Visit note: maker of teaching kits, selling to schools from a catalogue.

They want a modular wheeled robot for pupils from about eight: a drive module with two wheels, a T-shaped branch module and a caster module, put together and taken apart by the pupils in a lesson. They expect to sell 5,000 sets a year.

**Connections**
- Any connection fits any other, in four positions a quarter turn apart, without tools. The drive's outputs take other modules as well as wheels.
- A straight pull of 20 to 35 N parts a joint. Normal driving must not.
- No small hard part comes loose without a tool.

**Carrying**
- A phone, 70 to 75 mm wide, 8 to 11 mm thick in its case, up to 136 mm long and 200 g, with its screen in view.
- Toy bricks on top, up to 100 g. Studs are 4.8 mm across and 1.8 mm high, at 8 mm pitch.
- A pusher at least 120 mm wide, to knock over cardboard skittles 150 mm tall. It comes off by hand.

**Driving**
- At least 0.35 m/s on the level, and up a 10 degree ramp fully loaded. It turns on the spot.
- Pupils will hold a wheel while it drives: allow 0.34 N m at each wheel.
- Three hours of lesson use on a charge. Charging overnight, within 10 hours, standing on its wheels, from the school's USB Micro-B leads (plug grips up to 10.6 x 8.5 mm).

**Sensing**
- It reads colour and brightness of the mat below at three places side by side, and exchanges 38 kHz infrared signals with the kit's floor beacons. Pupils control it by Bluetooth.

**Limits**
- With phone and pusher, at most 360 mm long, 170 mm wide and 190 mm high, for the storage box.
- At most 1.3 kg without phone and bricks.
- Dry classrooms, dusty floors.

Processes and suppliers are open.

The designer's answer:

**1. What the loads come to**

At the limits the robot weighs 1.3 kg, plus 0.2 kg of phone and 0.1 kg of bricks. On 10 degrees that needs 1.6 x 9.81 x sin 10° = 2.7 N. With 106 mm wheels this is 2.7 x 0.053 / 2 = 0.072 N m a wheel. The held wheel, 0.34 N m, sizes the gears, hub and couplings.

**2. One face for every joint**

Pins and sockets would need two kinds of end, so some modules would refuse each other. I use one genderless face: four teeth, each with a pocket beside it, repeated every 90 degrees. Turned over, any face fits any other in four positions, with 0.2 mm of play at each flank.

Eight 6 x 3 mm neodymium magnets sit behind 1 mm of plastic, north and south by turns. I estimate that a joint parts at 26 N. The magnets only hold the faces together. The teeth carry the 0.34 N m of a held wheel: 0.34 / 0.026 = 13 N, shared by four teeth.

The motors' reaction bends the joint between drive and branch. Two held wheels give 0.68 N m; the magnets resist 26 N x 31.5 mm = 0.82 N m.

A screwed retainer shuts each set of magnets in. There are eleven faces: six held in shells, two on the drive's outputs, two in the wheels and one under the brick adapter. The branch's upper face stays free.

**3. Two motors inside 170 mm**

Each motor is 51 mm long without its shaft, and bearings, coupling and wheel take another 46 mm outside its front. End to end on the axle, the robot would be 2 x (51 + 46) = 194 mm wide. So the motors lie side by side above the axle, 24.4 mm from it, each facing its own wheel. The width is 148 mm.

- **Motor:** bought 20 mm gear motor, 6 V, 63:1, 150 rpm, 0.1 N m, with encoder.
- **Last stage:** 19 to 42 teeth, module 0.8. The wheel gets 0.1 x 42/19 x 0.92 = 0.20 N m, against the 0.072 needed, and 68 rpm, which is 0.38 m/s. The current limit holds the peak to about 0.27 N m.
- **Pinion:** die-cast zinc. A held wheel puts 167 N mm on the shaft's flat, 3 x 167 / (4 x 1.32²) = 72 MPa, which is about where acetal yields.
- **Gear and hub:** moulded acetal. The hub runs in 6800 and 6801 bearings with centres 13 mm apart. An end screw and washer take the pull on a wheel, so the gearbox doesn't.
- **Frame:** glass-filled nylon, with both bearing seats and the motor's face in one moulding. Each side is a cartridge that drops into the shell.

**4. A caster that can turn on the spot**

The caster stands 211 mm ahead of the drive axle and carries about 4 N. A fixed rubber wheel would resist turning with 4 x 0.5 x 0.211 = 0.42 N m; the drives give 2 x (0.20 / 0.053) x 0.064 = 0.48 N m, which leaves little margin. A swivelling 48 mm wheel with 15 mm of trail sweeps a 78 mm circle, so the hood would have to grow well past the 70 mm face, and it pushes the nose aside at each reversal.

I use a 48 mm wheel with two rows of four TPU rollers, staggered by 45 degrees. It rolls sideways without swivelling. The rollers run on 2 mm steel pins and the wheel on a 4 mm axle held between the caster's shells.

**5. Phone, bricks and pusher**

A 136 mm phone standing on end on the caster would reach about 240 mm. Lying across and leaning back 33 degrees, it keeps the height to 164 mm.

The holder is one springy PC-ABS moulding with 2 mm bows, and foam pads 68 mm apart when free. A sliding clamp would take a wider range, but adds a slide and a spring that the 70 to 75 mm asked for doesn't need.

The adapter has 36 studs round a splined socket. The caster's crown has the same socket, so holder and pusher share one snap-in plug. The pusher is about 140 mm wide, with its blade 108 to 131 mm above the floor, and its two ends reach out behind the wheels.

**6. Electrics in the belly**

No wire crosses a joint: everything electric is in the drive module.

- The 2,000 mAh lithium cell lies low, between a sensor board and the main board.
- The sensor board looks down through a clear window at about 13 mm from the floor. An opaque shroud gives each lamp, emitter and receiver its own well.
- The charging port looks out level, 21 mm above the floor, between the nose and a wheel.
- Keyed leads run to the motors, the cell and between the boards. The motor leads have slack, so a cartridge lifts out plugged in.
- The main board carries the Bluetooth controller, the charger and the motor drivers. The power switch cuts both drives.

**7. Making it at 5,000 a year**

- Shells, couplings, rims, adapter and pusher are injection moulded in ABS, with walls mostly 2 to 2.7 mm and draft, generally 0.6 degrees.
- The branch is two identical halves from one mould.
- Bearing seats and journals are used as moulded. Each has a tapered pilot and a 2.8 mm parallel land, so there is no machining.
- Tyres are moulded rubber, stretched over a rib on the rim. The foam pads are die cut.
- Bought: motors, bearings, magnets, screws, pins, axle, cell, switches and connectors.

**8. Order of assembly**

1. Load the magnets with a polarity jig and lay in the retainers. Six get screws of their own; the other five are held once hub, rim or adapter is screwed on.
2. Build each cartridge: bearings, motor and pinion in the frame; coupling and gear on the hub; hub through the bearings; washer and end screw.
3. Into the lower drive shell go window, shroud, sensor board, cradle, cell and main board.
4. Drop in the cartridges, plug the leads, add button, nose coupling and top coupling, then close the upper shell with four screws from above.
5. Close the branch round its three couplings, and the caster round its wheel and coupling.
6. Screw rims and adapter to their couplings and fit the tyres.

For service, wheels, adapter and branch pull off by hand, and the same four screws open the drive.

**9. Check against the brief**

- Size: met, 319 x 148 x 164 mm against 360 x 170 x 190 mm; a 75 mm phone adds 4 mm of height.
- Mass: met by estimate, 1.07 kg against 1.3 kg.
- Fit in four positions, also on the drive's outputs: met for every pair of faces, also with wheels next to each other. The middles of drive and branch are 107.5 mm apart, so 110 mm wheels side by side would overlap by 2.5 mm; these are 106 mm. On neighbouring faces of one module, tyres that reached in over the joint would strike each other. Each tyre therefore begins 54 mm from the module's middle, and reaches 53 mm out. It is 18 mm wide, as a 25 mm tyre there would make the robot about 162 mm wide.
- Parting force: 26 N estimated, to be tested.
- Joints while driving: 0.68 against 0.82 N m holds only if a joint reaches its 26 N; at 20 N it would resist 0.63 N m. To be tested with both wheels held; if the joint opens, it needs stronger magnets, up to the 35 N allowed. Lifted level by the caster with bricks on, the robot puts about 0.77 kg x 9.81 x 0.161 m = 1.2 N m on the caster's joint. The magnets alone don't hold that, and the drive module could fall on a child's foot. Even a 35 N joint resists only 35 N x 31.5 mm = 1.1 N m, so the teeth must lock when a joint tilts, yet slide free in a straight pull. As drawn they jam at about 1.5 degrees of tilt, with their tips 16 mm apart: with bricks on, 0.77 x 9.81 x 0.161 / 0.016 = 76 N on two flanks of 2.5 degrees pushes the joint open with about 76 x tan 6.5° = 9 N, against the magnets' 26 N, which the tilt weakens. Before release this must be tested by lifting a robot with bricks on by its caster, and the teeth reshaped if it drops.
- Small parts: magnets, rollers and button are shut in by screwed parts. To be tested by dropping.
- Phone: the range fits, as the holder is drawn for 69 to 78 mm of width and 7 to 12 mm of thickness, and the screen stays in view, but I estimate only 4 N of grip on a 70 mm phone. To be tested. Narrower phones than 68 mm are not held.
- Bricks: stud sizes met, 4.8 mm across and 1.8 mm high at 8 mm pitch, as asked; 100 g to be tested.
- Pusher: width met, about 140 mm against 120 mm; knocking skittles over, and the pull to take it off (about 16 N), to be tested.
- Speed: 0.38 m/s against 0.35 m/s, met only while the motor keeps 140 of its 150 rpm. To be measured, also with the gearbox that must replace this one. Ramp: met on torque, 0.20 against 0.072 N m, and on grip, as 2.7 N on tyres carrying about 11.7 N needs a friction of 0.23, against about 0.5 for rubber.
- Turning on the spot: met, with the nose sweeping a 242 mm radius. The caster's rollers run sideways, so they resist far less than the 0.42 N m of a fixed rubber wheel.
- Held wheel: missed by the bought gearbox. The last stage meets it by calculation, as 20 N at the gear teeth gives about 18 MPa in acetal, a quarter of its yield. The gearbox then takes 0.34 x 19/42 / 0.92 = 0.17 N m against 0.1 N m rated. Before release it must give way to one whose maker allows 0.17 N m, which may be longer or dearer: its room in the frame is to be checked, and a held wheel to be tested. The model doesn't have this gearbox yet: it still has the one rated at 0.1 N m.
- Three hours: 7.4 Wh allows 2.5 W on average. Full torque on both wheels draws over 5 W, so this depends on lesson use. To be tested.
- Charging: time met, 2.0 Ah / 0.3 A = 6.7 h, or 8 h if the last fifth flows at half the current, against 10 h, on its wheels. The plug's fit isn't shown: the 12 x 8.6 mm bay leaves only 0.05 mm above a grip 8.5 mm high. The largest plug must be tried, and the bay's roof thinned if it binds.
- Colour, infrared and Bluetooth: provided, range to be tested.
- Dust: the turning couplings have a gap of about 0.6 mm and no seal. A rubbing seal would load the drives, but dust can reach the open gears, so this stays open. Before release the drives and the caster's rollers must be run on a dusty floor, and the gap made a labyrinth if dust gets in.

design.py (build123d, millimetres) builds the pieces and their assembly, and ends with product, the parts list, where each made piece names the folder of its shop programs. Its other words: bodies: what moves as one, the first standing still; joins: how the copies of a body hold; joints: a tree, each at 0 in the pose drawn; holds_by: the pair that keeps a setting, or hand, or load; stops: copies that meet at the end of a range; couples: gears, screws, belts and cables; rolls: how it runs on the floor; cables: drawn only; order: each copy with the way it comes from, and how far; show: about six seconds of the product at work; along: threaded on before the wire is fixed; limbs: a latch, tab or flap that bends as part of its piece; carries: the load of its use; yearly: how many are made in a year; spec: the ratings, loads, sizes and flows of such a product; drives: what moves each axis; tools: tool points with their payload. Part 1 of 3:

FILE: design.py
"""Modular classroom robot: a drive module with two wheels, a T branch and a caster, held together by magnetic couplings."""

import functools
import math
from bisect import bisect
from itertools import accumulate

from build123d import *


# Shells
AXLE_Z = 53  # also the tyres' radius: wheels side by side on drive and branch stand 107.5 apart
WALL, BRANCH_WALL = 2.4, 2.7
DRAFT = 0.6  # on every moulded wall
FACE_R = 35  # a shell's rim round a coupling
RIM_ROUND, BLEND_R = 1.3, 3
BARREL_R = 40
BRANCH_HALF = 53.5  # from the middle to each coupling face
BRANCH_NECK_R = 39.7
BRANCH_SCREW = 28.5
DRIVE_HALF = 54
DRIVE_END, DRIVE_END_R = 43.5, 37
TOP_NECK_R, NOSE_NECK_R = 39.7, 39.4
DRIVE_SCREW_X, DRIVE_SCREW_Y = 32, 27.5
LIP_H, LIP_PLAY = 1.6, 0.1
BRANCH_X = -DRIVE_HALF - BRANCH_HALF
CASTER_X = BRANCH_X - BRANCH_HALF

# Thread-forming screws, ISO 7049: size, head diameter, head height, pilot hole, clearance hole
ST22 = (2.2, 4.2, 1.8, 1.7, 2.4)
ST29 = (2.9, 5.5, 2.4, 2.3, 3.1)
ST39 = (3.9, 7.4, 3.2, 3.1, 4.3)
PILOT_DEPTH = 14
WELL_FLOOR = 1.8

# Couplings: the face lies on z = 0 and the teeth point to +z
ARMS = 4
PLATE_R, CONE_R = 31.5, 34.4
COUPLING_H, COUPLING_WALL = 14, 2
INSIDE = COUPLING_H - COUPLING_WALL  # depth of the retainer's seat
TOOTH_W, TOOTH_H, STEP_H = 6.5, 9, 4.5
TOOTH_IN, STEP_R = 8.5, 20.3
TOOTH_LEAN = 2.5
TOOTH_WALL = 1.7
FLANK_PLAY = 0.1
POCKET_H, POCKET_STEP_H = 10, 5
NOTCH_W = 6.8
RELIEF_FROM, RELIEF_R, RELIEF_H = 12, 30, 2
FLANGE_R, KEY_R, KEY_W = 33.5, 32.1, 3
SCREW_R = 17
BOSS_R, CUP_R, CUP_FLOOR = 2.2, 3.6, 2.1
MAGNET_D, MAGNET_H, MAGNET_SKIN, MAGNET_PLAY = 6, 3, 1, 0.1
MAGNET_R, MAGNET_SPREAD, MAGNET_WELL = 26, 17, 5.5
MAGNET_ANGLES = [45 + 90 * arm + side * MAGNET_SPREAD for arm in range(ARMS) for side in (-1, 1)]
RETAINER_R, RETAINER_BORE_R, RETAINER_FLOOR = 29.5, 11, 1.2
GATE_FLAT = 0.5  # on the retainer's rim: room for the stub of its gate
BOSS_DEPTH = INSIDE - RETAINER_FLOOR

# Drive train; z is measured along the axle from the module's middle
MODULE, PINION_TEETH, GEAR_TEETH, BACKLASH = 0.8, 19, 42, 0.2
GEAR_Z, GEAR_WEB, GEAR_CUP_R, PINION_W = 32.6, 1.8, 13.2, 4.8
GEAR_GATE_R, DIMPLE_R, DIMPLE_H = 10.5, 1.2, 0.6  # the gear's gate, and the room for its stub in the hub's flange
TOOTH_LAND, TOOTH_POINT = 0.45, 30  # the ends of the teeth that meet first are pointed
CENTRES = MODULE * (PINION_TEETH + GEAR_TEETH) / 2
MOTOR_ANGLE = 60
MOTOR_R, GEARBOX_L, CAN_L, ENCODER_L = 10, 18, 27, 6
MOTOR_SHAFT_D, MOTOR_FLAT, MOTOR_SHAFT_L, MOTOR_HOLES = 4, 3.5, 9.5, 15
MOTOR_PLUG_R, MOTOR_PLUG_ANGLE = 12.3, -25
FRAME_Z, FRAME_T, FRAME_R, FRAME_HALF, EAR_T = 28, 2.5, 35.8, 27.8, 2
LUG_H, LUG_T, LUG_PLAY = 3.4, 1.6, 0.15
SMALL_BORE, SMALL_D, LARGE_BORE, LARGE_D, BEARING_W = 10, 19, 12, 21, 5  # bearings 6800 and 6801
SMALL_Z, LARGE_Z, TOWER_R = 17.5, 30.5, 12.5
SEAT_GRIP, JOURNAL_GRIP, JOURNAL_PLAY, HEX_GRIP, SHAFT_PLAY = 0.1, 0.06, 0.04, 0.06, 0.06  # on the diameter
LEAD_IN, LAND_L, PILOT_DRAFT, END_PLAY = 0.4, 2.8, 2, 0.1
HUB_FLANGE_R, HUB_FLANGE_Z, HUB_HEX = 22, 37.8, 15
HUB_WASHER_D, HUB_WASHER_T, HUB_SCREW_L = 12, 1, 9.5

# Electrics, from the drive module's middle
MAIN_Z, MAIN_T = -5.6, 1.6
MAIN_NOSE, MAIN_REAR, MAIN_HALF = -34, 31, 15.5
MAIN_WING_X, MAIN_WING_Y, MAIN_WAIST = 14.6, 21.8, 13.8
MAIN_HOLES = [(sx * 22, sy * 18.2) for sx in (-1, 1) for sy in (-1, 1)]
SENSOR_Z, SENSOR_T = -31, 1.2
SENSOR_OUTLINE = [(-34, 8.7), (-34, -14.5), (-10.5, -14.5), (-10.5, -25.7), (10.5, -25.7), (10.5, -8), (18.5, -8), (18.5, 8), (10.5, 8), (10.5, 25.7), (-10.5, 25.7)]
CRADLE_HOLES = [(0, -22.5), (0, 22.5), (-22.5, -10.5), (-13.5, 2.5)]
SENSOR_YS, SENSOR_X, LAMP_X, RECEIVER_X, SENDER_X = (-11.5, 0, 11.5), -2.7, 4.2, 10.8, 16.1
SENSOR_W, SENSOR_H, SENSOR_PLAY = 2.36, 1.35, 0.5  # APDS-9960; it lies along x, its emitter toward the nose
SHROUD_WALL, SHROUD_PLAY, WELL_W = 1.1, 0.1, 9.8
CELL_W, CELL_L, CELL_T, CELL_BOARD = 34, 52, 10, 4  # pouch cell 103450
CRADLE_Z, CRADLE_T, CRADLE_FLOOR = -26.5, 1.4, 0.9
PAD_W, PAD_L, PAD_T, PAD_ROUND = 28, 38, 1, 2
CELL_Z = CRADLE_Z + CRADLE_T + PAD_T
USB_AT, USB_TURN = (-18.5, 11.5), 135  # the port looks level, out between the nose neck and the right wheel
USB_L, USB_W, USB_H, USB_OVERHANG, USB_GAP = 5, 7.5, 2.5, 0.7, 0.2  # USB Micro-B socket
BAY_W, BAY_H, BAY_WALL = 12, 8.6, 1.1  # for the grip of a USB Micro-B plug, 10.6 x 8.5 at most
SWITCH_X, SWITCH_TRAVEL = -23.5, 2
KNOB_L, KNOB_W, KNOB_PLAY = 4, 3.6, 0.5
SLIDER_Z, SLIDER_T = 3.6, 1  # the slider's plate, from the board
SLIDER_L, SLIDER_W = KNOB_L + 2 * SWITCH_TRAVEL + KNOB_PLAY, KNOB_W + 2
LINK_X, LINK_Y = -29.6, -2.5
MOTOR_SOCKET = (27.5, -12)  # the left one; it stands clear of the motors, open from above
LOOP_Y, LOOP_Z, LOOP_R = -10, 25.5, 9  # service loop of a motor lead
CELL_SOCKET = (-29.6, -15.6)
TACT_X, TACT_FRONT, TACT_REACH, TACT_TRAVEL = 27.4, 2.6, 3.85, 0.25  # PTS645: its pins, and from them the body's front and the plunger's tip
# Sockets: ways, pitch, length, width, height, height with the plug in
JST_ZH6, JST_XH3, JST_SH11 = (6, 1.5, 10.5, 3.5, 4.5, 6.2), (3, 2.5, 9.9, 5.75, 7, 9.8), (11, 1, 13, 2.9, 4.25, 6.3)
EMBLEM_R, BUTTON_R, BUTTON_FACE, BUTTON_STOP = 12.6, 10.4, 38.8, 35.4
BUTTON_FLOAT, BUTTON_FLANGE_T = 0.45, 1.4  # free travel off the plunger, which takes up the tolerances of shell, board and switch
WINDOW_W, WINDOW_REAR, WINDOW_PROUD = 13, 22, 0.4
WINDOW_BAR, WINDOW_BAR_W, PANE_T = 37.6, 17.4, 1.1

# Wheels: z is measured outward from the coupling face
WHEEL_ANGLE = 21
RIM_R, RIM_BORE_R, RIM_IN, RIM_OUT = 49, 45.4, 0.5, 19  # it begins far enough out to clear a wheel on the next face
WHEEL_MID = (RIM_IN + RIM_OUT) / 2
HUB_TOP, BADGE_R = 16.5, 12
SPOKE_W, SPOKE_BACK, SPOKE_APEX, SPOKE_ANGLE = 3.2, 3, 16.5, 22.5
SPOKE_CROWN = [(0, 14.2), (30, 20), (47, 18.2)]
RIB_W, RIB_TOP, RIB_H = 2.4, 1.2, 0.6
TYRE_SHOULDER_R = 52
TYRE_STRETCH = 0.022  # the bore is moulded so much under the rim
TREADS, TREAD_W, TREAD_L, TREAD_R = 30, 5.4, 5.1, 51.7

# Caster. Rows: distance from the coupling face, crown, seam, keel, half width at the seam, fullness above and below it
CASTER_ROWS = [
    (-2, 89.8, 55, 20.2, 34.7, 2, 2),
    (7, 90.5, 55, 19.1, 35.9, 2, 2),
    (15, 90.6, 55, 15.8, 36.5, 2.03, 1.85),
    (22, 90.5, 55, 9.5, 36.6, 2.06, 1.72),
    (31, 90.3, 55, 6, 36, 2.1, 1.7),
    (41, 89.5, 55, 4.8, 34.4, 2.17, 1.7),
    (51, 87.5, 54.6, 3.3, 31.7, 2.3, 1.7),
    (60, 83, 53.3, 0.5, 28.4, 2.55, 1.7),
    (66, 77, 51, -2.3, 25.7, 2.85, 1.7),
    (71, 68, 45.5, -5, 23, 3.2, 1.7),
    (74.5, 57.5, 37.5, -6.5, 20.7, 3.6, 1.7),
    (77, 45.5, 26.5, -8, 18.6, 4, 1.7),
    (79.3, 30.5, 9, -15, 17, 4.3, 1.8),
    (81.6, 11, -12, -30, 16.2, 4.5, 2),
]
CASTER_ROOM = [
    (-3, 87.5, 55, 22.5, 32.4, 2, 2),
    (7, 88.5, 55, 21.3, 33.7, 2, 2),
    (15, 88.8, 55, 18.6, 34.3, 2.03, 1.85),
    (22, 88.5, 55, 12.5, 34.4, 2.06, 1.72),
    (31, 88.1, 55, 8.5, 33.8, 2.1, 1.7),
    (41, 87.3, 55, 7.2, 32.2, 2.17, 1.7),
    (51, 85.2, 54.6, 5.8, 29.4, 2.3, 1.7),
    (59, 81, 53.5, 3.5, 26.4, 2.5, 1.7),
    (64.5, 75.5, 51.8, 1, 24, 2.75, 1.7),
    (69, 67, 48, -1.5, 21.6, 3, 1.7),
    (72.4, 57, 42.8, -3, 19.4, 3.2, 1.7),
    (74.8, 45, 35.5, -4, 17.6, 3.3, 1.7),
    (77.1, 30.2, 23, -8, 15.7, 3.3, 1.8),
    (79.4, 11, 4, -20, 14.2, 3.3, 2),
]
SILL_Z = 16.5
OPENING_X, OPENING_HALF = (-76, -25), 14.6
CASTER_SCREW = (-22.5, 25)
CROWN_X, CROWN_Z, CROWN_R = -27.5, 90.8, 11.5
CASTER_SEAT_Z = 55  # the caster's parts are drawn with their coupling's axis at this height
OMNI_X, OMNI_R = -50, 24
OMNI_Z = OMNI_R + CASTER_SEAT_Z - AXLE_Z  # so that the rollers stand level with the tyres
ROLLERS, ROLLER_L, PIN_R, ROW_Z = 4, 19, 17, 7
PIN_D, PIN_L, AXLE_D, AXLE_L = 2, 24, 4, 36  # ISO 2338 dowels
CARRIER_R = 22.6
ROLLER_GAP = 0.6  # to the lobes of the other row
SIDE_T, CARRIER_SCREW_R, COLLAR_Z, WASHER_T, SADDLE_Y, SADDLE_TOP = 3.8, 17.2, 13.8, 0.8, 14.9, 31

# Accessory socket of the adapter; the one in the caster's crown is alike, and scoop and holder share one plug
SOCKET_R, SPLINE_R, SPLINES, SOCKET_H = 8, 8.8, 32, 8.5
THROAT_R, THROAT_H = 7.9, 1
PLUG_L, PLUG_BORE_R, PLUG_PLAY, PLUG_KEY_W = 10.7, 6.5, 0.15, 7
FINGER_W, BARB, BARB_ANGLE = 4.8, 0.4, 50

# Adapter; the studs are those of common toy bricks
ADAPTER_H = 18
STUD_PITCH, STUD_D, STUD_H = 8, 4.8, 1.8
ADAPTER_Z = AXLE_Z + DRIVE_HALF + ADAPTER_H

# Scoop, from the tops of the studs on the adapter's axis
SCOOP_TOP, SCOOP_WALL = 4.5, 2.3
SCOOP_NOSE, SCOOP_FRONT, SCOOP_HALF = -13.5, 15, 39
BLADE_X, BLADE_R, BLADE_ARC, HORN_R, HORN_ARC = 46.2, 175, 13.5, 40, 71
BLADE_H, LEG_H, LEG_X = 23.3, 35.5, (38.4, 44.4)

# Phone and holder
PHONE_L, PHONE_W, PHONE_T, PHONE_CORNER = 136, 70, 9, 8
SCREEN_L, SCREEN_W = 106, 62.4
PHONE_LEAN, HOLDER_TURN = 33, 3
PHONE_FOOT = (-3.9, 12.9)  # the phone's lower front edge, from the top of the socket
BAND_W, BAND_T, HOOK_T, JAW_T, LIP_T = 24, 2, 1.6, 1.2, 1.4
JAW_PAD_L, JAW_PAD_W, JAW_PAD_T, JAW_PAD_ROUND = 22, 8, 3, 1
SPREAD, JAW_LIP = 2, 1  # holder and pads are drawn free: the phone spreads the pads' faces so far, and the lips stand so far above them
SEAT_W, SEAT_ANGLE = 10, 23  # the seats widen behind the pads, for phones and cases of 7 to 12 mm
SEAT_ROUND, SLOT_ROUND = 2, 0.7  # at the roots of jaw and hook, and where the bows part
JAW_ROOT, JAW_SWING = 7.2, 8
HEEL_X, HEEL_W, HEEL_T = -7, 11, 2.2  # the jaw's stop, under the thumb tab
OUTER_BOW, INNER_BOW = (38, 33.5), (35, 27)  # up the phone, and behind its glass
BLOCK_W, BLOCK_H, FOOT_R, FOOT_TOP = 15, 2.8, 11, 5

BOTTOM = (Align.CENTER, Align.CENTER, Align.MIN)
TOP = (Align.CENTER, Align.CENTER, Align.MAX)


def tan(degrees):
    return math.tan(math.radians(degrees))


def polar(r, degrees):
    return r * math.cos(math.radians(degrees)), r * math.sin(math.radians(degrees))


def outline(points):
    """A flat shape through these corners, whichever way round they run."""
    area = sum(a[0] * b[1] - a[1] * b[0] for a, b in zip(points, [*points[1:], points[0]]))
    with BuildSketch() as shape:
        Polygon(*(points if area > 0 else points[::-1]), align=None)
    return shape.sketch


def turned(points):
    """A body of revolution about z through the corners (r, z)."""
    with BuildPart() as body:
        with BuildSketch(Plane.XZ):
            add(outline(points))
        revolve(axis=Axis.Z)
    return body.part


def post(r, z0, z1, lean=DRAFT):
    """A round pin or hole with draft: radius r at z0, wider at z1."""
    return turned([(0, z0), (r, z0), (r + abs(z1 - z0) * tan(lean), z1), (0, z1)])


def block(x0, x1, y0, y1, z0, z1):
    return Solid.make_box(abs(x1 - x0), abs(y1 - y0), abs(z1 - z0), Plane((min(x0, x1), min(y0, y1), min(z0, z1))))


def drafted(sketch, z0, z1, lean=DRAFT):
    """The sketch at z0, drawn out to z1; its sides lean in on the way."""
    with BuildPart() as body:
        with BuildSketch(Plane.XY.offset(z0)):
            add(sketch)
        extrude(amount=z1 - z0)
        draft(body.faces() - body.faces().filter_by(Plane.XY), Plane((0, 0, z0), z_dir=(0, 0, z1 - z0)), lean)
    return body.part


def rib(x0, x1, y0, y1, z0, z1, lean=DRAFT):
    """A rib with draft: the rectangle at z0, wider at z1."""
    return drafted(outline([(x0, y0), (x1, y0), (x1, y1), (x0, y1)]), z0, z1, -lean)


def prism(plane, points, start, end):
    """The outline on that plane, drawn out along its normal from start to end."""
    with BuildPart() as body:
        with BuildSketch(plane.offset(start)):
            add(outline(points))
        extrude(amount=end - start)
    return body.part


# ---------------------------------------------------------------- couplings


def stepped(inner, step, low, high, y0, y1, lean0, lean1, outer=40):
    """A tooth or pocket along +x: low from inner to step and high beyond, between flanks at y0 and y1 that lean by lean0 and lean1 a mm of height."""
    way, slope = math.copysign(1, high), tan(TOOTH_LEAN)
    root = -way * 3
    side = [(inner - 3 * slope, root), (inner + abs(low) * slope, low), (step, low), (step + abs(high - low) * slope, high), (outer, high), (outer, root)]
    ends = [(y0 + lean0 * z, z) for z in (root * 2, high + way)] + [(y1 + lean1 * z, z) for z in (high + way, root * 2)]
    with BuildPart() as body:
        add(prism(Plane.XZ, side, -15, 15))
        add(prism(Plane.YZ, ends, 0, outer + 1), mode=Mode.INTERSECT)
    return body.part


def coupling(back_r, flange=False, relief=False):
    """Genderless face: four cored teeth, a pocket beside each, eight blind magnet wells and four screw bosses."""
    lean, wall = tan(TOOTH_LEAN), TOOTH_WALL
    flare = (back_r - PLATE_R) / COUPLING_H
    tip_r = PLATE_R - TOOTH_H * (CONE_R - PLATE_R) / COUPLING_H
    tooth = stepped(TOOTH_IN, STEP_R, STEP_H, TOOTH_H, -TOOTH_W, -FLANK_PLAY, lean, -lean)
    tooth_core = stepped(TOOTH_IN + wall, STEP_R + wall, STEP_H - wall, TOOTH_H - wall, wall - TOOTH_W, -FLANK_PLAY - wall, lean, -lean / 5)
    pocket = stepped(TOOTH_IN - 2 * FLANK_PLAY, STEP_R - 3 * FLANK_PLAY, -POCKET_STEP_H, -POCKET_H, -FLANK_PLAY, TOOTH_W + 2 * FLANK_PLAY, -lean, lean)
    pocket_wall = stepped(TOOTH_IN - wall, STEP_R - wall - 0.3, -POCKET_STEP_H - wall, -INSIDE, -FLANK_PLAY - wall, TOOTH_W + wall + 0.2, -lean / 5, lean)
    envelope = [(0, TOOTH_H + 1), (tip_r - 0.2, TOOTH_H + 1), (PLATE_R, 0), (back_r, -COUPLING_H), (0, -COUPLING_H)]
    skirt = [(back_r - COUPLING_WALL + 0.1, -COUPLING_H - 1), (PLATE_R - COUPLING_WALL + 0.1 + 3.6 * flare, -3.6)]
    shoulder = [(RELIEF_R - 1.6, -3.4), (RELIEF_R - 1.7, 0)] if relief else [(PLATE_R - COUPLING_WALL, 0)]
    with BuildSketch() as magnet_boss:
        SlotCenterToCenter(6, MAGNET_D + 2.7)
    with BuildPart() as room:
        with Locations((0, 0, -COUPLING_WALL)):
            Cylinder(40, COUPLING_H, align=TOP)
        with PolarLocations(0, ARMS):
            add(tooth_core)
            add(pocket_wall, mode=Mode.SUBTRACT)
        add(turned([(0, -COUPLING_H - 1), *skirt, *shoulder, (tip_r - COUPLING_WALL, TOOTH_H), (0, TOOTH_H)]), rotation=(0, 0, 45), mode=Mode.INTERSECT)
        with Locations(*[Rot(0, 0, angle) * Pos(MAGNET_R + 3, 0) for angle in MAGNET_ANGLES]):
            add(drafted(magnet_boss.sketch, -1, -MAGNET_WELL), mode=Mode.SUBTRACT)
        with PolarLocations(SCREW_R, ARMS, 45):
            add(post(BOSS_R, -BOSS_DEPTH, -1), mode=Mode.SUBTRACT)
    with BuildPart() as part:
        Cylinder(40, COUPLING_H, align=TOP)
        with PolarLocations(0, ARMS):
            add(tooth)
            add(pocket & block(0, 50, -10, 10, -COUPLING_H, 0), mode=Mode.SUBTRACT)
        add(turned(envelope), rotation=(0, 0, 45), mode=Mode.INTERSECT)
        chamfer(part.faces().filter_by(Plane.XY).group_by(Axis.Z)[-1].edges(), 0.4)
        if flange:
            add(turned([(PLATE_R - 1, -INSIDE), (FLANGE_R, -INSIDE), (FLANGE_R, -COUPLING_H), (PLATE_R - 1, -COUPLING_H)]))
            with PolarLocations(KEY_R + 2, 2 * ARMS):
                with Locations((0, 0, -INSIDE)):
                    Box(4, KEY_W, 6, mode=Mode.SUBTRACT)
        if relief:
            with BuildSketch():
                with PolarLocations(0, ARMS):
                    add(outline([(RELIEF_FROM, RELIEF_FROM), (40, RELIEF_FROM), (40, 40), (RELIEF_FROM, 40)]))
                Circle(RELIEF_R, mode=Mode.SUBTRACT)
            extrude(amount=-RELIEF_H, mode=Mode.SUBTRACT)
        add(room.part, mode=Mode.SUBTRACT)
        with Locations(*[(*polar(MAGNET_R, angle), -MAGNET_SKIN) for angle in MAGNET_ANGLES]):
            add(post(MAGNET_D / 2 + MAGNET_PLAY, 0, -MAGNET_WELL), mode=Mode.SUBTRACT)
        with PolarLocations(SCREW_R, ARMS, 45):
            with Locations((0, 0, -BOSS_DEPTH)):
                add(pilot(ST22, BOSS_DEPTH - COUPLING_WALL), mode=Mode.SUBTRACT)
    return part.part


def make_fixed_coupling():
    return coupling(PLATE_R + 0.15, flange=True)


def make_open_coupling():
    return coupling(CONE_R, relief=True)


def make_wheel_coupling():
    return coupling(PLATE_R + 0.15)


def make_magnet_retainer():
    """Its pegs shut the magnets in. Four dishes lie on the coupling's bosses, under screws of its own or under those of a hub, rim or adapter top"""
    peg_end = -MAGNET_SKIN - MAGNET_H
    with BuildPart() as part:
        with BuildSketch(Plane.XY.offset(-COUPLING_H)):
            Circle(RETAINER_R)
            Circle(RETAINER_BORE_R, mode=Mode.SUBTRACT)
            with Locations((RETAINER_R, 0)):
                Rectangle(2 * GATE_FLAT, RETAINER_R, mode=Mode.SUBTRACT)
        extrude(amount=COUPLING_WALL)
        with PolarLocations(SCREW_R, ARMS, 45):
            add(post(CUP_R + 1.8, -BOSS_DEPTH, -INSIDE - 1))
            add(post(CUP_R + 0.2, -INSIDE, -COUPLING_H - 1), mode=Mode.SUBTRACT)
            add(post(ST22[4] / 2, -COUPLING_H, 0, 0), mode=Mode.SUBTRACT)
        with Locations(*[polar(MAGNET_R, angle) for angle in MAGNET_ANGLES]):
            add(post(MAGNET_D / 2 - 0.3, peg_end, -INSIDE - 1))
            add(post(MAGNET_D / 2 - 1.5, peg_end - 1.2, -COUPLING_H - 1), mode=Mode.SUBTRACT)
    return part.part


def screw_cups(part_top):
    """Four cups that stand in a retainer's dishes, and their counterbores; z runs from the face toward the back."""
    with BuildPart() as cups:
        with PolarLocations(SCREW_R, ARMS, 45):
            add(post(CUP_R - 0.05, INSIDE, part_top - 1))
    with BuildPart() as bores:
        with PolarLocations(SCREW_R, ARMS, 45):
            add(post(ST22[1] / 2 + 0.25, INSIDE + CUP_FLOOR, part_top + 1))
            add(post(ST22[4] / 2, INSIDE - 1, part_top, 0))
    return cups.part, bores.part


# ---------------------------------------------------------------- branch and drive shells


def barrel_profile(mid_r, end_r, half, inset=0.0, neck=False):
    """Half section of a barrel, radius across and length upward; a neck is its upper half. inset: how far inside the skin; a room runs out past the ends."""
    reach = half + (1 if inset > 0 else 0)
    radius = lambda z: mid_r - inset - (mid_r - end_r) * (z / half) ** 2
    start = 0 if neck else -reach
    with BuildSketch() as profile:
        with BuildLine():
            ThreePointArc(*[(radius(z), z) for z in (start, (start + reach) / 2, reach)])
            Polyline((radius(reach), reach), (0, reach), (0, start), (radius(start), start))
        make_face()
        if not inset:
            fillet([v for v in profile.vertices() if v.X > 1 and abs(v.Y) > 1], RIM_ROUND)
    return profile.sketch


def barrel(at, *sizes, **options):
    with BuildPart() as body:
        with BuildSketch(Plane.XZ):
            add(barrel_profile(*sizes, **options))
        revolve(axis=Axis.Z)
    return body.part.moved(at.location)


def lip(at, sizes, outer, inner, start, end, height):
    """A strip of a barrel's wall between two insets, standing on the parting plane."""
    with BuildPart() as strip:
        with BuildSketch(at):
            add(barrel_profile(*sizes, outer))
            add(barrel_profile(*sizes, inner), mode=Mode.SUBTRACT)
            add(outline([(0, start), (50, start), (50, end), (0, end)]), mode=Mode.INTERSECT)
        extrude(amount=height)
    return strip.part


@functools.cache
def seat_lip():
    return turned([(PLATE_R + 0.3, 2), (PLATE_R + 0.3, -1.8), (38, -3.2), (38, 2)]).rotate(Axis.Z, 200)


@functools.cache
def seat():
    """What a split shell holds a fixed coupling by: the rim's lip, a groove for the flange and a key in it"""
    with BuildPart() as ribs:
        add(seat_lip())
        add(turned([(32, -10.4), (32, 0.25 - INSIDE), (38, -0.35 - INSIDE), (38, -9.8)]), rotation=(0, 0, 200))
        add(turned([(31, -COUPLING_H - 0.35), (31, -15.6), (38, -16.3), (38, 0.35 - COUPLING_H)]), rotation=(0, 0, 200))
        with PolarLocations(0, 2):
            add(block(KEY_R + 0.3, 37, 0.15 - KEY_W / 2, KEY_W / 2 - 0.15, -11, -15))
    return ribs.part


def end_draft():
    """What the draft takes off a split shell's end face, which lies on z = 0 and is parted along y = 0."""
    return prism(Plane.YZ, [(0, -0.05), (40, -0.05 - 40 * tan(DRAFT)), (40, 1), (-40, 1), (-40, -0.05 - 40 * tan(DRAFT))], -40, 40)


def notch(arm):
    """Where a coupling's pocket goes on through the shell's rim."""
    slope = tan(TOOTH_LEAN)
    ends = [(0, 1), (0, -POCKET_H), (NOTCH_W - POCKET_H * slope, -POCKET_H), (NOTCH_W + slope, 1)]
    return prism(Plane.YZ, ends, 29, 39).rotate(Axis.Z, 90 * arm)


def screw_well(screw, length):
    """Upright from the parting: the boss, and the well with its clearance hole."""
    with BuildPart() as well:
        add(post(screw[1] / 2 + 0.2, WELL_FLOOR, length))
        add(post(screw[4] / 2, -1, WELL_FLOOR + 1, 0))
    return post(screw[1] / 2 + 1.4, -1, length), well.part


def pilot(screw, depth=PILOT_DEPTH):
    """A cored hole from z = 0 up, with a lead-in."""
    r = screw[3] / 2
    return turned([(0, -0.5), (r + 0.3, -0.5), (r + 0.3, 0), (r + 0.04, 0.4), (r + 0.04 - depth * tan(DRAFT), depth), (0, depth)])


BRANCH_BARREL = (BARREL_R, FACE_R, BRANCH_HALF)
BRANCH_SEATS = [Plane(Vector(way) * BRANCH_HALF, x_dir=(0, -1, 0), z_dir=way) for way in ((-1, 0, 0), (0, 0, 1), (1, 0, 0))]
BRANCH_WELLS = [Plane.XZ * Pos(-side * BRANCH_SCREW, side * BRANCH_SCREW) for side in (1, -1)]
BRANCH_BOSSES = [Plane.XZ * Pos(side * BRANCH_SCREW, side * BRANCH_SCREW) for side in (1, -1)]


@functools.cache
def branch_body(inset=0.0):
    with BuildPart() as body:
        add(barrel(Plane((0, 0, 0), (0, 1, -1), (1, 0, 0)), *BRANCH_BARREL, inset))
        add(barrel(Plane((0, 0, 0), (1, 4, 0), (0, 0, 1)), BRANCH_NECK_R, FACE_R, BRANCH_HALF, inset, neck=True))
        if not inset:
            fillet(body.edges().filter_by(GeomType.BSPLINE), BLEND_R)
    return body.part


def make_branch_shell():
    """One half; the other is the same moulding turned round."""
    boss, well = screw_well(ST29, 45)
    keel = Plane((0, 0, 0), (0, 0, -1), (0, -1, 0))
    with BuildPart() as room:
        add(branch_body(BRANCH_WALL))
        with Locations(*BRANCH_SEATS):
            add(seat(), mode=Mode.SUBTRACT)
        with Locations(*BRANCH_WELLS):
            add(boss, mode=Mode.SUBTRACT)
        with Locations(*BRANCH_BOSSES):
            add(post(ST29[0], -1, 45), mode=Mode.SUBTRACT)
    with BuildPart() as part:
        add(branch_body())
        add(room.part, mode=Mode.SUBTRACT)
        split(bisect_by=Plane.XZ, keep=Keep.TOP)
        with Locations(*BRANCH_SEATS):
            add(notch(0), mode=Mode.SUBTRACT)
            add(notch(3), mode=Mode.SUBTRACT)
            add(end_draft(), rotation=(0, 0, 90), mode=Mode.SUBTRACT)
        with Locations(*BRANCH_WELLS):
            add(well, mode=Mode.SUBTRACT)
        with Locations(*BRANCH_BOSSES):
            add(pilot(ST29), mode=Mode.SUBTRACT)
        add(lip(keel, BRANCH_BARREL, WALL / 2 + LIP_PLAY, BRANCH_WALL - 0.05, 2, 35, -LIP_H))
        add(lip(keel, BRANCH_BARREL, WALL / 2, BRANCH_WALL + 0.5, -35.3, -1.7, LIP_H + 0.2), mode=Mode.SUBTRACT)
    return part.part


DRIVE_BARREL = (BARREL_R, DRIVE_END_R, DRIVE_END)
SIDES = [Plane((0, 0, 0), (1, 0, 0), (0, -1, 0)), Plane((0, 0, 0), (-1, 0, 0), (0, 1, 0))]  # left and right, z outward
TOP_SEAT = Plane.XY.offset(DRIVE_HALF)
NOSE_SEAT = Plane((-DRIVE_HALF, 0, 0), (0, 0, 1), (-1, 0, 0))
DRIVE_SCREWS = [Rot(0, 0, turn) * Pos(DRIVE_SCREW_X, side * DRIVE_SCREW_Y) for turn in (0, 180) for side in (-1, 1)]
USB_PORT = Pos(*USB_AT, SENSOR_Z - USB_H / 2) * Rot(0, 0, USB_TURN)  # on the inside of the bay's end wall; x runs out along the plug
LIP_SPANS = [(EMBLEM_R + 2, 39), (-39, -EMBLEM_R - 2)]


def drive_barrel(inset=0.0):
    return barrel(Plane((0, 0, 0), (-1, 0, 1), (0, 1, 0)), *DRIVE_BARREL, inset)


@functools.cache
def drive_body(inset=0.0):
    with BuildPart() as body:
        add(drive_barrel(inset))
        add(barrel(Plane((0, 0, 0), (-2, 1, 0), (0, 0, 1)), TOP_NECK_R, FACE_R, DRIVE_HALF, inset, neck=True))
        add(barrel(Plane((0, 0, 0), (0, -1, 2), (-1, 0, 0)), NOSE_NECK_R, FACE_R, DRIVE_HALF, inset, neck=True))
        if not inset:
            fillet(body.edges().filter_by(GeomType.BSPLINE), BLEND_R)
    return body.part


def button_bore():
    return post(BUTTON_R + 0.2, 30, 43, 0).moved(Plane((0, 0, 0), (0, 1, 0), (1, 0, 0)).location)


@functools.cache
def drive_skin():
    with BuildPart() as ring:
        add(post(EMBLEM_R, 35, 43, 0), rotation=(0, 90, 0))
        add(drive_barrel(-0.8), mode=Mode.INTERSECT)
    with BuildPart() as skin:
        add(drive_body())
        add(ring.part)
        with Locations(NOSE_SEAT * Rot(0, 0, 90), *(side.offset(DRIVE_END) for side in SIDES)):
            add(end_draft(), mode=Mode.SUBTRACT)
    return skin.part


@functools.cache
def drive_room():
    """The inside that both drive shells share: nose seat, lips round the turning couplings and two ribs that stop the button."""
    with BuildPart() as room:
        add(drive_body(WALL))
        with Locations(NOSE_SEAT):
            add(seat(), mode=Mode.SUBTRACT)
        with Locations(*SIDES):
            add(turned([(34.1, DRIVE_END + 2), (34.5, DRIVE_END - 1.3), (37, DRIVE_END - 2.5), (37, DRIVE_END + 2)]), mode=Mode.SUBTRACT)
        add([rib(BUTTON_STOP, 45, side * (BUTTON_R + 0.4), side * (EMBLEM_R + 0.2), 0, end) for side in (-1, 1) for end in (-35, 35)], mode=Mode.SUBTRACT)
    return room.part


def make_drive_upper_shell():
    boss, well = screw_well(ST22, 45)
    key_half, key_end = KEY_W / 2 - 0.3, -COUPLING_H - 2
    with BuildPart() as key:  # pointed, so that it finds the notch in the top coupling's flange
        add(rib(KEY_R + 0.4, 37, -key_half, key_half, key_end, -1))
        add(prism(Plane.YZ, [(side * y, z) for side in (1, -1) for y, z in ((0.4, key_end), (2, key_end + 4), (2, 0))[::side]], 30, 40), mode=Mode.INTERSECT)
    with BuildPart() as room:
        add(drive_room())
        with Locations(TOP_SEAT):
            add(seat_lip(), mode=Mode.SUBTRACT)
            with PolarLocations(0, 2 * ARMS, 22.5):  # stops for the top coupling's flange
                add(rib(PLATE_R + 0.5, 37, -0.65, 0.65, 0.05 - INSIDE, -1), mode=Mode.SUBTRACT)
            with PolarLocations(0, ARMS, 45):
                add(key.part, mode=Mode.SUBTRACT)
        with Locations(*DRIVE_SCREWS):
            add(boss, mode=Mode.SUBTRACT)
        with Locations(*DRIVE_SCREWS[:2]):
            add(rib(0, 8, -0.8, 0.8, 2, 30), mode=Mode.SUBTRACT)
    with BuildPart() as part:
        add(drive_skin())
        add(room.part, mode=Mode.SUBTRACT)
        split(bisect_by=Plane.XY, keep=Keep.TOP)
        add(button_bore(), mode=Mode.SUBTRACT)
        with Locations(NOSE_SEAT):
            add(notch(0), mode=Mode.SUBTRACT)
            add(notch(3), mode=Mode.SUBTRACT)
        with Locations(TOP_SEAT):
            for arm in range(ARMS):
                add(notch(arm), mode=Mode.SUBTRACT)
        with Locations(*DRIVE_SCREWS):
            add(well, mode=Mode.SUBTRACT)
        for start, end in LIP_SPANS:
            add(lip(Plane.XY, DRIVE_BARREL, WALL / 2, WALL + 0.5, start - 0.3, end + 0.3, LIP_H + 0.2), mode=Mode.SUBTRACT)
    return part.part


def window_prism(grow):
    """The sensor window's outline: a bar across the belly and a tongue toward the rear."""
    with BuildSketch() as shape:
        RectangleRounded(WINDOW_BAR_W + 2 * grow, WINDOW_BAR + 2 * grow, 2.5 + grow)
        with Locations((WINDOW_REAR / 2 + 1, 0)):
            RectangleRounded(WINDOW_REAR - 2 + 2 * grow, WINDOW_W + 2 * grow, 2.5 + grow)
    return drafted(shape.sketch, -23, -45)


def charging_bay():
    """A groove in the belly for the plug's grip, and the port in its end wall; both are open downward"""
    with BuildPart() as bay:
        add(rib(BAY_WALL + 0.1, 30, -BAY_W / 2, BAY_W / 2, BAY_H / 2, -15))
        add(rib(-0.1, 3, -USB_W / 2 - 0.3, USB_W / 2 + 0.3, USB_H / 2 + 0.2, -15))
    return USB_PORT * bay.part


def make_drive_lower_shell():
    down = Rot(180, 0, 0)
    posts = [(tuple(at.position)[:2], -EAR_T, PILOT_DEPTH - 1) for at in DRIVE_SCREWS] + [(spot, MAIN_Z, PILOT_DEPTH) for spot in MAIN_HOLES]
    posts += [(spot, SENSOR_Z, 5) for spot in CRADLE_HOLES]
    with BuildPart() as grooves:  # for the feet of the motor frames
        with Locations(*SIDES):
            for face, way in ((FRAME_Z - 0.05, -1), (FRAME_Z + FRAME_T + 0.05, 1)):
                add(turned([(33.3, face + 0.2 * way), (39, face - 0.15 * way), (39, face + 2 * way), (33.3, face + 1.5 * way)]))
        add(rib(-12, 12, -40, 40, -20, -45), mode=Mode.INTERSECT)
    with BuildPart() as room:
        add(drive_room())
        add(grooves.part, mode=Mode.SUBTRACT)
        for (x, y), z, _ in posts:
            with Locations((x, y)):
                add(post(BOSS_R, z, -45), mode=Mode.SUBTRACT)
        with Locations(USB_PORT):
            add(rib(0, 30, -BAY_W / 2 - 1.4, BAY_W / 2 + 1.4, BAY_H / 2 + BAY_WALL + 0.1, -15), mode=Mode.SUBTRACT)
    with BuildPart() as part:
        add(drive_skin())
        add(room.part, mode=Mode.SUBTRACT)
        split(bisect_by=Plane.XY, keep=Keep.BOTTOM)
        add(button_bore(), mode=Mode.SUBTRACT)
        with Locations(NOSE_SEAT):
            add(notch(1), mode=Mode.SUBTRACT)
            add(notch(2), mode=Mode.SUBTRACT)
        for (x, y), z, depth in posts:
            with Locations(Pos(x, y, z) * down):
                add(pilot(ST22, depth), mode=Mode.SUBTRACT)
        add(window_prism(0.15), mode=Mode.SUBTRACT)
        add(charging_bay(), mode=Mode.SUBTRACT)
        with BuildSketch(Plane.XY.offset(-45)):
            with Locations((SWITCH_X, 0)):
                RectangleRounded(KNOB_L + SWITCH_TRAVEL + 2 * KNOB_PLAY, KNOB_W + 2 * KNOB_PLAY, 0.6)  # for the power slider
        extrude(amount=12.5, mode=Mode.SUBTRACT)
        with BuildSketch(Plane.XY.offset(SENSOR_Z - SLIDER_Z - SLIDER_T - KNOB_PLAY)):
            with Locations((SWITCH_X, 0)):
                RectangleRounded(SLIDER_L + SWITCH_TRAVEL + 2 * KNOB_PLAY, SLIDER_W + 2 * KNOB_PLAY, 1)
        extrude(amount=SLIDER_T, mode=Mode.SUBTRACT)
        for start, end in LIP_SPANS:
            add(lip(Plane.XY, DRIVE_BARREL, WALL / 2 + LIP_PLAY, WALL - 0.05, start, end, LIP_H))
    return part.part


def make_sensor_window():
    """A thin clear tray with a flange behind the shell; it looks dark from the shroud that fills it."""
    with BuildPart() as flange:
        add(window_prism(1.2))
        add(drive_barrel(WALL + 0.03), mode=Mode.INTERSECT)
    with BuildPart() as tray:
        add(window_prism(-PANE_T))
        add(drive_barrel(PANE_T - WINDOW_PROUD), mode=Mode.INTERSECT)
    with BuildPart() as part:
        add(window_prism(0))
        add(drive_barrel(-WINDOW_PROUD), mode=Mode.INTERSECT)
        add(flange.part)
        add(drive_barrel(WALL + 1.1), mode=Mode.SUBTRACT)
        add(tray.part, mode=Mode.SUBTRACT)
    return part.part


def make_sensor_shroud():
    """Black and opaque, from the board down to the pane: every lamp, emitter and receiver has a well of its own"""
    half, edge = SHROUD_WALL / 2, PANE_T + SHROUD_PLAY + SHROUD_WALL
    bar, tongue = WINDOW_BAR_W / 2 - edge, WINDOW_W / 2 - edge
    lamp_wall, sender_wall = LAMP_X - 2.7, SENDER_X - 1.9
    spans = [(-bar, SENSOR_X - half), (SENSOR_X + half, lamp_wall - half), (lamp_wall + half, bar)]
    wells = [(x0, x1, y, WELL_W) for x0, x1 in spans for y in SENSOR_YS]
    wells += [(bar + SHROUD_WALL, sender_wall - half, 0, 2 * tongue), (sender_wall + half, SENDER_X + 2.2, 0, 2 * tongue)]
    with BuildPart() as part:
        add(window_prism(-PANE_T - SHROUD_PLAY))
        add(drive_barrel(PANE_T - WINDOW_PROUD + 0.02), mode=Mode.INTERSECT)
        split(bisect_by=Plane.XY.offset(SENSOR_Z), keep=Keep.BOTTOM)
        with BuildSketch(Plane.XY.offset(SENSOR_Z)):
            for x0, x1, y, width in wells:
                with Locations(((x0 + x1) / 2, y)):
                    RectangleRounded(x1 - x0 - 0.1, width - 0.2, 0.5)
        extrude(amount=-10, taper=DRAFT, mode=Mode.SUBTRACT)
        with Locations(*[(SENSOR_X, y, SENSOR_Z) for y in SENSOR_YS]):  # this wall bridges each sensor, and never touches it
            Box(3 * SHROUD_WALL, SENSOR_W + 2 * SENSOR_PLAY, SENSOR_H + SENSOR_PLAY, align=TOP, mode=Mode.SUBTRACT)
    return part.part


def make_channel_button():
    """A cap of milky polycarbonate, lit from behind; z is its axis."""
    stem_end, stop = TACT_X + TACT_REACH, BUTTON_STOP - BUTTON_FLOAT
    back = stop - BUTTON_FLANGE_T
    with BuildPart() as part:
        add(turned([(0, BUTTON_FACE), (BUTTON_R - 0.5, BUTTON_FACE), (BUTTON_R - 0.04, BUTTON_FACE - 0.5), (BUTTON_R, stop), (BUTTON_R + 1.4, stop), (BUTTON_R + 1.4, back),
                    (BUTTON_R - 1.5, back), (BUTTON_R - 1.6, BUTTON_FACE - 1.8), (1.4, BUTTON_FACE - 1.8), (1.3, stem_end), (0, stem_end)]))
    return part.part


def make_power_slider():
    """Pushed onto the switch's lever, and captive by its plate behind the shell; z runs from the board toward the belly"""
    with BuildPart() as part:
        with BuildSketch(Plane.XY.offset(SLIDER_Z)):
            RectangleRounded(SLIDER_L, SLIDER_W, 1)
        extrude(amount=SLIDER_T)
        add(rib(-KNOB_L / 2, KNOB_L / 2, -KNOB_W / 2, KNOB_W / 2, 8.5, 4, 1))
        add(block(-0.985, 0.985, -0.735, 0.735, 3, 6.5), mode=Mode.SUBTRACT)
    return part.part


def make_cell_cradle():
    """Stands on the sensor board, and shares its four screws"""
    half, top, foot = CELL_W / 2 + 0.5, CRADLE_Z + CRADLE_T, SENSOR_Z + SENSOR_T
    with BuildPart() as part:
        with BuildSketch(Plane.XY.offset(CRADLE_Z)):
            RectangleRounded(2 * half + 2.6, CELL_L + 3.6, 1.5)
        extrude(amount=CRADLE_T + 3, taper=DRAFT)
        with BuildSketch(Plane.XY.offset(CRADLE_Z)):
            with Locations(*[(x + 2, y) for x, y in CRADLE_HOLES if x < -half]):
                SlotCenterToCenter(4, 2 * CUP_R)
        extrude(amount=CRADLE_T)
        add(rib(-half, half, -CELL_L / 2 - 0.5, CELL_L / 2 + 0.5, top, top + 4), mode=Mode.SUBTRACT)
        with Locations(*CRADLE_HOLES):
            add(post(CUP_R - 0.2, foot, CRADLE_Z + 0.5))
            add(post(ST22[1] / 2 + 0.2, foot + CRADLE_FLOOR, top + 1), mode=Mode.SUBTRACT)
            add(post(ST22[4] / 2, foot - 1, top, 0), mode=Mode.SUBTRACT)
        with Locations((14, -6), (14, 6)):
            add(post(1, foot, CRADLE_Z + 0.5))  # feet against rocking
    return part.part


def make_cell_pad():
    """Foam tape under the cell"""
    with BuildPart() as part:
        with BuildSketch():
            RectangleRounded(PAD_W, PAD_L, PAD_ROUND)
        extrude(amount=PAD_T)
    return part.part


def main_board_outline():
    """Narrow in the middle, between the bearing towers, and notched under the hub screws."""
    quarter = [(MAIN_WING_X, MAIN_WING_Y), (MAIN_WING_X, MAIN_HALF), (4.5, MAIN_HALF), (2.5, MAIN_WAIST)]
    half = [(MAIN_REAR, MAIN_WING_Y), *quarter, *[(-x, y) for x, y in quarter[::-1]], (MAIN_NOSE, MAIN_WING_Y)]
    return half + [(x, -y) for x, y in half[::-1]]


def board(corners, holes, thickness):
    with BuildPart() as part:
        with BuildSketch() as shape:
            add(outline(corners))
            fillet(shape.vertices(), 1)
            with Locations(*holes):
                Circle(ST22[4] / 2, mode=Mode.SUBTRACT)
        extrude(amount=thickness)
    return part.part


def make_main_board():
    return board(main_board_outline(), MAIN_HOLES, MAIN_T)


def make_sensor_board():
    """One corner is cut back to the charging bay."""
    edge, half = -USB_GAP - USB_OVERHANG, BAY_W / 2 + 2
    bay = [tuple((USB_PORT * Pos(*spot)).position)[:2] for spot in ((edge, -half - 2.4), (edge, half), (4, half))]
    return board(SENSOR_OUTLINE + bay, CRADLE_HOLES, SENSOR_T)


# ---------------------------------------------------------------- drive train


def involute(teeth):
    """Spur teeth of 20 degrees; one is centred on +x."""
    pitch_r = MODULE * teeth / 2
    base_r, root_r, tip_r = pitch_r * math.cos(math.radians(20)), pitch_r - 1.25 * MODULE, pitch_r + MODULE
    unwound = lambda r: math.tan(a := math.acos(min(base_r / r, 1))) - a
    half = lambda r: math.degrees((math.pi * MODULE / 2 - BACKLASH / 2) / (2 * pitch_r) + unwound(pitch_r) - unwound(r))
    low = max(base_r, root_r + 0.3 * MODULE)
    radii = [low, (low + tip_r) / 2, tip_r]
    foot = half(low) + math.degrees(0.12 * MODULE / root_r)
    step = 360 / teeth
    with BuildLine() as tooth:
        for side in (-1, 1):
            ThreePointArc(*[polar(r, side * half(r)) for r in radii])
            Line(polar(root_r, side * foot), polar(low, side * half(low)))
        Line(polar(tip_r, -half(tip_r)), polar(tip_r, half(tip_r)))
        Line(polar(root_r, foot), polar(root_r, step - foot))
    with BuildSketch() as wheel:
        make_face([edge.rotate(Axis.Z, k * step) for k in range(teeth) for edge in tooth.edges()])
    return wheel.sketch


def tooth_points(teeth, z, way):
    """Wedges between the teeth, which point their ends at z; way: where the teeth lie from there."""
    root_r, half = MODULE * (teeth / 2 - 1.25), (math.pi * MODULE - TOOTH_LAND) / 2
    wedge = prism(Plane.YZ, [(-half, z - way), (half, z - way), (half, z), (0, z + way * half / tan(TOOTH_POINT)), (-half, z)], root_r + 0.1, root_r + 3 * MODULE)
    return [wedge.rotate(Axis.Z, 360 * (k + 0.5) / teeth) for k in range(teeth)]


MOTOR_AT = Pos(*polar(CENTRES, MOTOR_ANGLE), FRAME_Z) * Rot(0, 0, MOTOR_PLUG_ANGLE)
HUB_END, HUB_SHOULDER = SMALL_Z - END_PLAY, LARGE_Z + BEARING_W
SHELF_Y, LUG_Z = DRIVE_HALF - COUPLING_H, KEY_R + LUG_PLAY


def bearing_fit(d, mouth, way, opens):
    """Radius and z along a moulded seat (opens 1) or journal (-1), from its mouth: a lead-in, a taper that pilots the ring, and a parallel land."""
    r = d / 2 + opens * (BEARING_W - LAND_L - LEAD_IN) * tan(PILOT_DRAFT)
    return [(r + opens * LEAD_IN, mouth), (r, mouth + way * LEAD_IN), (d / 2, mouth + way * (BEARING_W - LAND_L)), (d / 2, mouth + way * BEARING_W)]


def make_motor_frame():
    """The bearings sit in the ends of its tower, as moulded. The top coupling lies on its tab, and a pointed lug enters a notch of that flange."""
    face, lug_half, lug_top, waist = FRAME_Z + FRAME_T, KEY_W / 2 - LUG_PLAY, SHELF_Y + LUG_H, SMALL_D / 2 - 1
    small, large = bearing_fit(SMALL_D - SEAT_GRIP, SMALL_Z, 1, 1), bearing_fit(LARGE_D - SEAT_GRIP, HUB_SHOULDER, -1, 1)
    with BuildPart() as lug:
        add(prism(Plane.YZ, [(SHELF_Y - 2.5, face - 1), (SHELF_Y, face - 1), (SHELF_Y, LUG_Z), (lug_top - 1.2, LUG_Z), (lug_top, LUG_Z + 0.7), (lug_top, LUG_Z + LUG_T), (SHELF_Y - 2.3, LUG_Z + LUG_T)], -3, 3))
        add(drafted(outline([(side * x, y) for side in (1, -1) for x, y in ((lug_half, SHELF_Y - 3), (lug_half, lug_top - 1.2), (0.3, lug_top + 0.3))[::side]]), face - 1, LUG_Z + LUG_T + 1), mode=Mode.INTERSECT)
    with BuildPart() as part:
        with BuildSketch(Plane.XY.offset(FRAME_Z)):
            Circle(FRAME_R)
            Rectangle(2 * FRAME_HALF, 2 * FRAME_R, mode=Mode.INTERSECT)
            add(outline([(-11, 30), (11, 30), (8, SHELF_Y), (-8, SHELF_Y)]))
        extrude(amount=FRAME_T)
        add(lug.part)
        add(post(TOWER_R - 1, SMALL_Z, FRAME_Z + 1))
        add(post(TOWER_R, HUB_SHOULDER, FRAME_Z + 1))
        add(rib(-DRIVE_SCREW_X - 3, DRIVE_SCREW_X + 3, 0.04 - EAR_T, -0.04, DRIVE_SCREW_Y - 3.3, face))  # ears, clamped by the shell's screws
        with Locations(*[Plane.XZ * Pos(side * DRIVE_SCREW_X, DRIVE_SCREW_Y) for side in (-1, 1)]):
            Cylinder(ST22[4] / 2, 10, mode=Mode.SUBTRACT)
        add(turned([(0, SMALL_Z), *small, (waist, SMALL_Z + BEARING_W), (waist - 0.2, LARGE_Z), *large[::-1], (0, HUB_SHOULDER)]), mode=Mode.SUBTRACT)
        with Locations(MOTOR_AT):
            Cylinder(3.6, 10, mode=Mode.SUBTRACT)
            with Locations((0, -MOTOR_HOLES / 2), (0, MOTOR_HOLES / 2)):
                Cylinder(1.1, 10, mode=Mode.SUBTRACT)
        with Locations(*[(*polar(24, angle), FRAME_Z) for angle in (130, 230, 310)]):
            Cylinder(6, 10, mode=Mode.SUBTRACT)
    return part.part

def make_output_hub():
    """Flange for the turning coupling, a hexagon for the gear, and two journals, as moulded. It slides in by hand, and the pointed teeth find their mesh before the large journal is pressed home."""
    back, floor = DRIVE_HALF - COUPLING_H, HUB_END + HUB_SCREW_L - HUB_WASHER_T + 0.6
    small, large = bearing_fit(SMALL_BORE - JOURNAL_PLAY, HUB_END, 1, -1), bearing_fit(LARGE_BORE + JOURNAL_GRIP, LARGE_Z, 1, -1)
    cups, bores = screw_cups(DRIVE_HALF - HUB_FLANGE_Z)
    with BuildPart() as part:
        with BuildSketch(Plane.XY.offset(HUB_SHOULDER)):
            RegularPolygon(HUB_HEX / 2, 6, major_radius=False)
        extrude(amount=HUB_FLANGE_Z - HUB_SHOULDER)
        chamfer(part.edges().group_by(Axis.Z)[0], 0.3)
        add(turned([(0, HUB_END), *small, *large, (large[-1][0], HUB_FLANGE_Z), (HUB_FLANGE_R, HUB_FLANGE_Z), (HUB_FLANGE_R, back), (0, back)]))
        with Locations(Pos(0, 0, DRIVE_HALF) * Rot(180, 0, 0)):
            add(cups)
            add(bores, mode=Mode.SUBTRACT)
        add(post(LARGE_BORE / 2 - 2.8, floor + 1.5, back + 1), mode=Mode.SUBTRACT)
        with PolarLocations(GEAR_GATE_R, 6, 90):  # one beside each flat, so that the gear seats whichever way it goes on
            add(post(DIMPLE_R, HUB_FLANGE_Z + DIMPLE_H, HUB_FLANGE_Z - 1), mode=Mode.SUBTRACT)
        with Locations((0, 0, HUB_END)):
            add(pilot(ST39, floor - HUB_END), mode=Mode.SUBTRACT)
    return part.part


def make_output_gear():
    """A cup that reaches back over the bearing tower; its web is pressed onto the hub's hexagon."""
    web = HUB_FLANGE_Z - GEAR_WEB
    with BuildPart() as part:
        with BuildSketch(Plane.XY.offset(GEAR_Z)):
            add(involute(GEAR_TEETH))
            RegularPolygon((HUB_HEX - HEX_GRIP) / 2, 6, major_radius=False, mode=Mode.SUBTRACT)
        extrude(amount=HUB_FLANGE_Z - GEAR_Z)
        add(post(GEAR_CUP_R, web, GEAR_Z - 1), mode=Mode.SUBTRACT)
        add(tooth_points(GEAR_TEETH, GEAR_Z, 1), mode=Mode.SUBTRACT)
    return part.part


def d_shaft(play):
    with BuildSketch() as shape:
        Circle(MOTOR_SHAFT_D / 2 + play)
        with Locations((0, MOTOR_FLAT - MOTOR_SHAFT_D / 2 + play)):
            Rectangle(10, 5, align=(Align.CENTER, Align.MIN), mode=Mode.SUBTRACT)
    return shape.sketch


def make_pinion():
    """Die-cast zinc; retaining compound fills its play on the shaft, and it stops on the flat's shoulder."""
    with BuildPart() as part:
        add(drafted(involute(PINION_TEETH), 0, PINION_W))
        with BuildSketch():
            add(d_shaft(SHAFT_PLAY / 2))
        extrude(amount=PINION_W, mode=Mode.SUBTRACT)
        add(turned([(0, 0), (MOTOR_SHAFT_D / 2 + 0.15, 0), (MOTOR_SHAFT_D / 2 - 0.6, 0.75), (0, 0.75)]), mode=Mode.SUBTRACT)
        add(tooth_points(PINION_TEETH, PINION_W, -1), mode=Mode.SUBTRACT)
    return part.part


# ---------------------------------------------------------------- wheels


def spoke_pair():
    """Two radial spokes joined by a bend, about +x."""
    s = math.sin(math.radians(SPOKE_ANGLE))
    centre = SPOKE_APEX / (1 - s)
    touch = centre * math.cos(math.radians(SPOKE_ANGLE))
    half = SPOKE_W / 2 + 0.2
    edge = lambda r, side, off: Vector(polar(r, side * SPOKE_ANGLE)) + Vector(polar(off, side * (SPOKE_ANGLE + 90)))
    with BuildSketch() as shape:
        with BuildLine():
            for off in (half, -half):
                ThreePointArc(edge(touch, 1, off), (SPOKE_APEX - off, 0), edge(touch, -1, off))
                for side in (1, -1):
                    Line(edge(touch, side, off), edge(RIM_R - 2, side, off))
            for side in (1, -1):
                Line(edge(RIM_R - 2, side, half), edge(RIM_R - 2, side, -half))
        make_face()
    return shape.sketch


def coupling_room():
    """What the spokes leave free for the wheel's coupling."""
    return post(PLATE_R + 0.4, COUPLING_H, RIM_IN - 5)


def make_wheel_rim():
    cups, bores = screw_cups(HUB_TOP)
    edge_r = RIM_R - (RIM_OUT - WHEEL_MID) * tan(DRAFT)
    with BuildPart() as crown:
        with BuildSketch(Plane.XZ):
            with BuildLine():
                ThreePointArc(*SPOKE_CROWN)
                Polyline(SPOKE_CROWN[2], (SPOKE_CROWN[2][0], 0), (0, 0), SPOKE_CROWN[0])
            make_face()
        revolve(axis=Axis.Z)
    with BuildPart() as spokes:
        with BuildSketch(Plane.XY.offset(SPOKE_BACK)):
            add(spoke_pair())
        extrude(amount=18, taper=DRAFT)
        add(crown.part, rotation=(0, 0, 45), mode=Mode.INTERSECT)
        fillet(spokes.faces().sort_by(Axis.Z)[-1].edges().filter_by(lambda edge: edge.length > 2 * SPOKE_W), 1.2)
        add(coupling_room(), rotation=(0, 0, 45), mode=Mode.SUBTRACT)
    with BuildPart() as part:
        with BuildSketch(Plane.XZ) as ring:
            add(outline([(RIM_BORE_R, SPOKE_BACK), (RIM_BORE_R + 0.2, RIM_OUT), (edge_r, RIM_OUT), (RIM_R, WHEEL_MID + RIB_W / 2), (RIM_R + RIB_H, WHEEL_MID + RIB_TOP / 2), (RIM_R + RIB_H, WHEEL_MID - RIB_TOP / 2), (RIM_R, WHEEL_MID - RIB_W / 2), (edge_r, RIM_IN), (RIM_BORE_R + 1.2, RIM_IN)]))
            fillet(ring.vertices().group_by(Axis.Y)[-1] + ring.vertices().group_by(Axis.Y)[0], 0.8)
        revolve(axis=Axis.Z)
        add(turned([(0, COUPLING_H), (PLATE_R, COUPLING_H), (PLATE_R, HUB_TOP - 0.8), (PLATE_R - 0.8, HUB_TOP), (BADGE_R + 0.3, HUB_TOP), (BADGE_R, HUB_TOP + 0.6),
                    (BADGE_R - 1.3, HUB_TOP + 0.6), (BADGE_R - 1.6, HUB_TOP), (BADGE_R - 2.4, HUB_TOP), (BADGE_R - 2.7, HUB_TOP + 0.5), (0, HUB_TOP + 0.5)]))
        with PolarLocations(0, ARMS):
            add(spokes.part)
        add(cups)
        add(bores, mode=Mode.SUBTRACT)
    return part.part


def make_tyre():
    """z = 0 is the middle of the tread."""
    half = (RIM_OUT - RIM_IN) / 2 - 0.2
    bore = RIM_R * (1 - TYRE_STRETCH)
    edge_r = bore + half * tan(DRAFT)
    with BuildPart() as part:
        with BuildSketch(Plane.XZ) as section:
            with BuildLine():
                ThreePointArc((TYRE_SHOULDER_R, -half), (AXLE_Z, 0), (TYRE_SHOULDER_R, half))
                Polyline((TYRE_SHOULDER_R, half), (edge_r, half), (bore, RIB_W / 2), (bore + RIB_H - 0.2, 0), (bore, -RIB_W / 2), (edge_r, -half), (TYRE_SHOULDER_R, -half))
            make_face()
            fillet([v for v in section.vertices() if v.X > RIM_R + 2], 0.6)
            with Locations((AXLE_Z + 0.3, 0)):
                Circle(0.5, mode=Mode.SUBTRACT)  # the seam round the tread
        revolve(axis=Axis.Z)
        for side in (1, -1):
            with PolarLocations(TREAD_R, TREADS, 3 + (side > 0) * 180 / TREADS):
                add(rib(0, 4, -TREAD_W / 2, TREAD_W / 2, side * (half - TREAD_L), side * (half + 1), 1), mode=Mode.SUBTRACT)
    return part.part


# ---------------------------------------------------------------- caster


def even(rows, count=34):
    """Rows at even steps, on curves that pass through the given ones and never overshoot them."""
    steps = [math.hypot(b[0] - a[0], b[1] - a[1]) for a, b in zip(rows, rows[1:])]
    rates = [[(v - u) / h for u, v in zip(a, b)] for a, b, h in zip(rows, rows[1:], steps)]
    slopes = [rates[0], *([2 * p * q / (p + q) if p * q > 0 else 0 for p, q in zip(a, b)] for a, b in zip(rates, rates[1:])), rates[-1]]
    out = []
    for i in range(count):
        s, k = i * sum(steps) / (count - 1), 0
        while k < len(steps) - 1 and s > steps[k]:
            s, k = s - steps[k], k + 1
        t, h = s / steps[k], steps[k]
        out.append([(1 + 2 * t) * (1 - t) ** 2 * a + t * (1 - t) ** 2 * h * p + t * t * (3 - 2 * t) * b + t * t * (t - 1) * h * q for a, b, p, q in zip(rows[k], rows[k + 1], slopes[k], slopes[k + 1])])
    return out
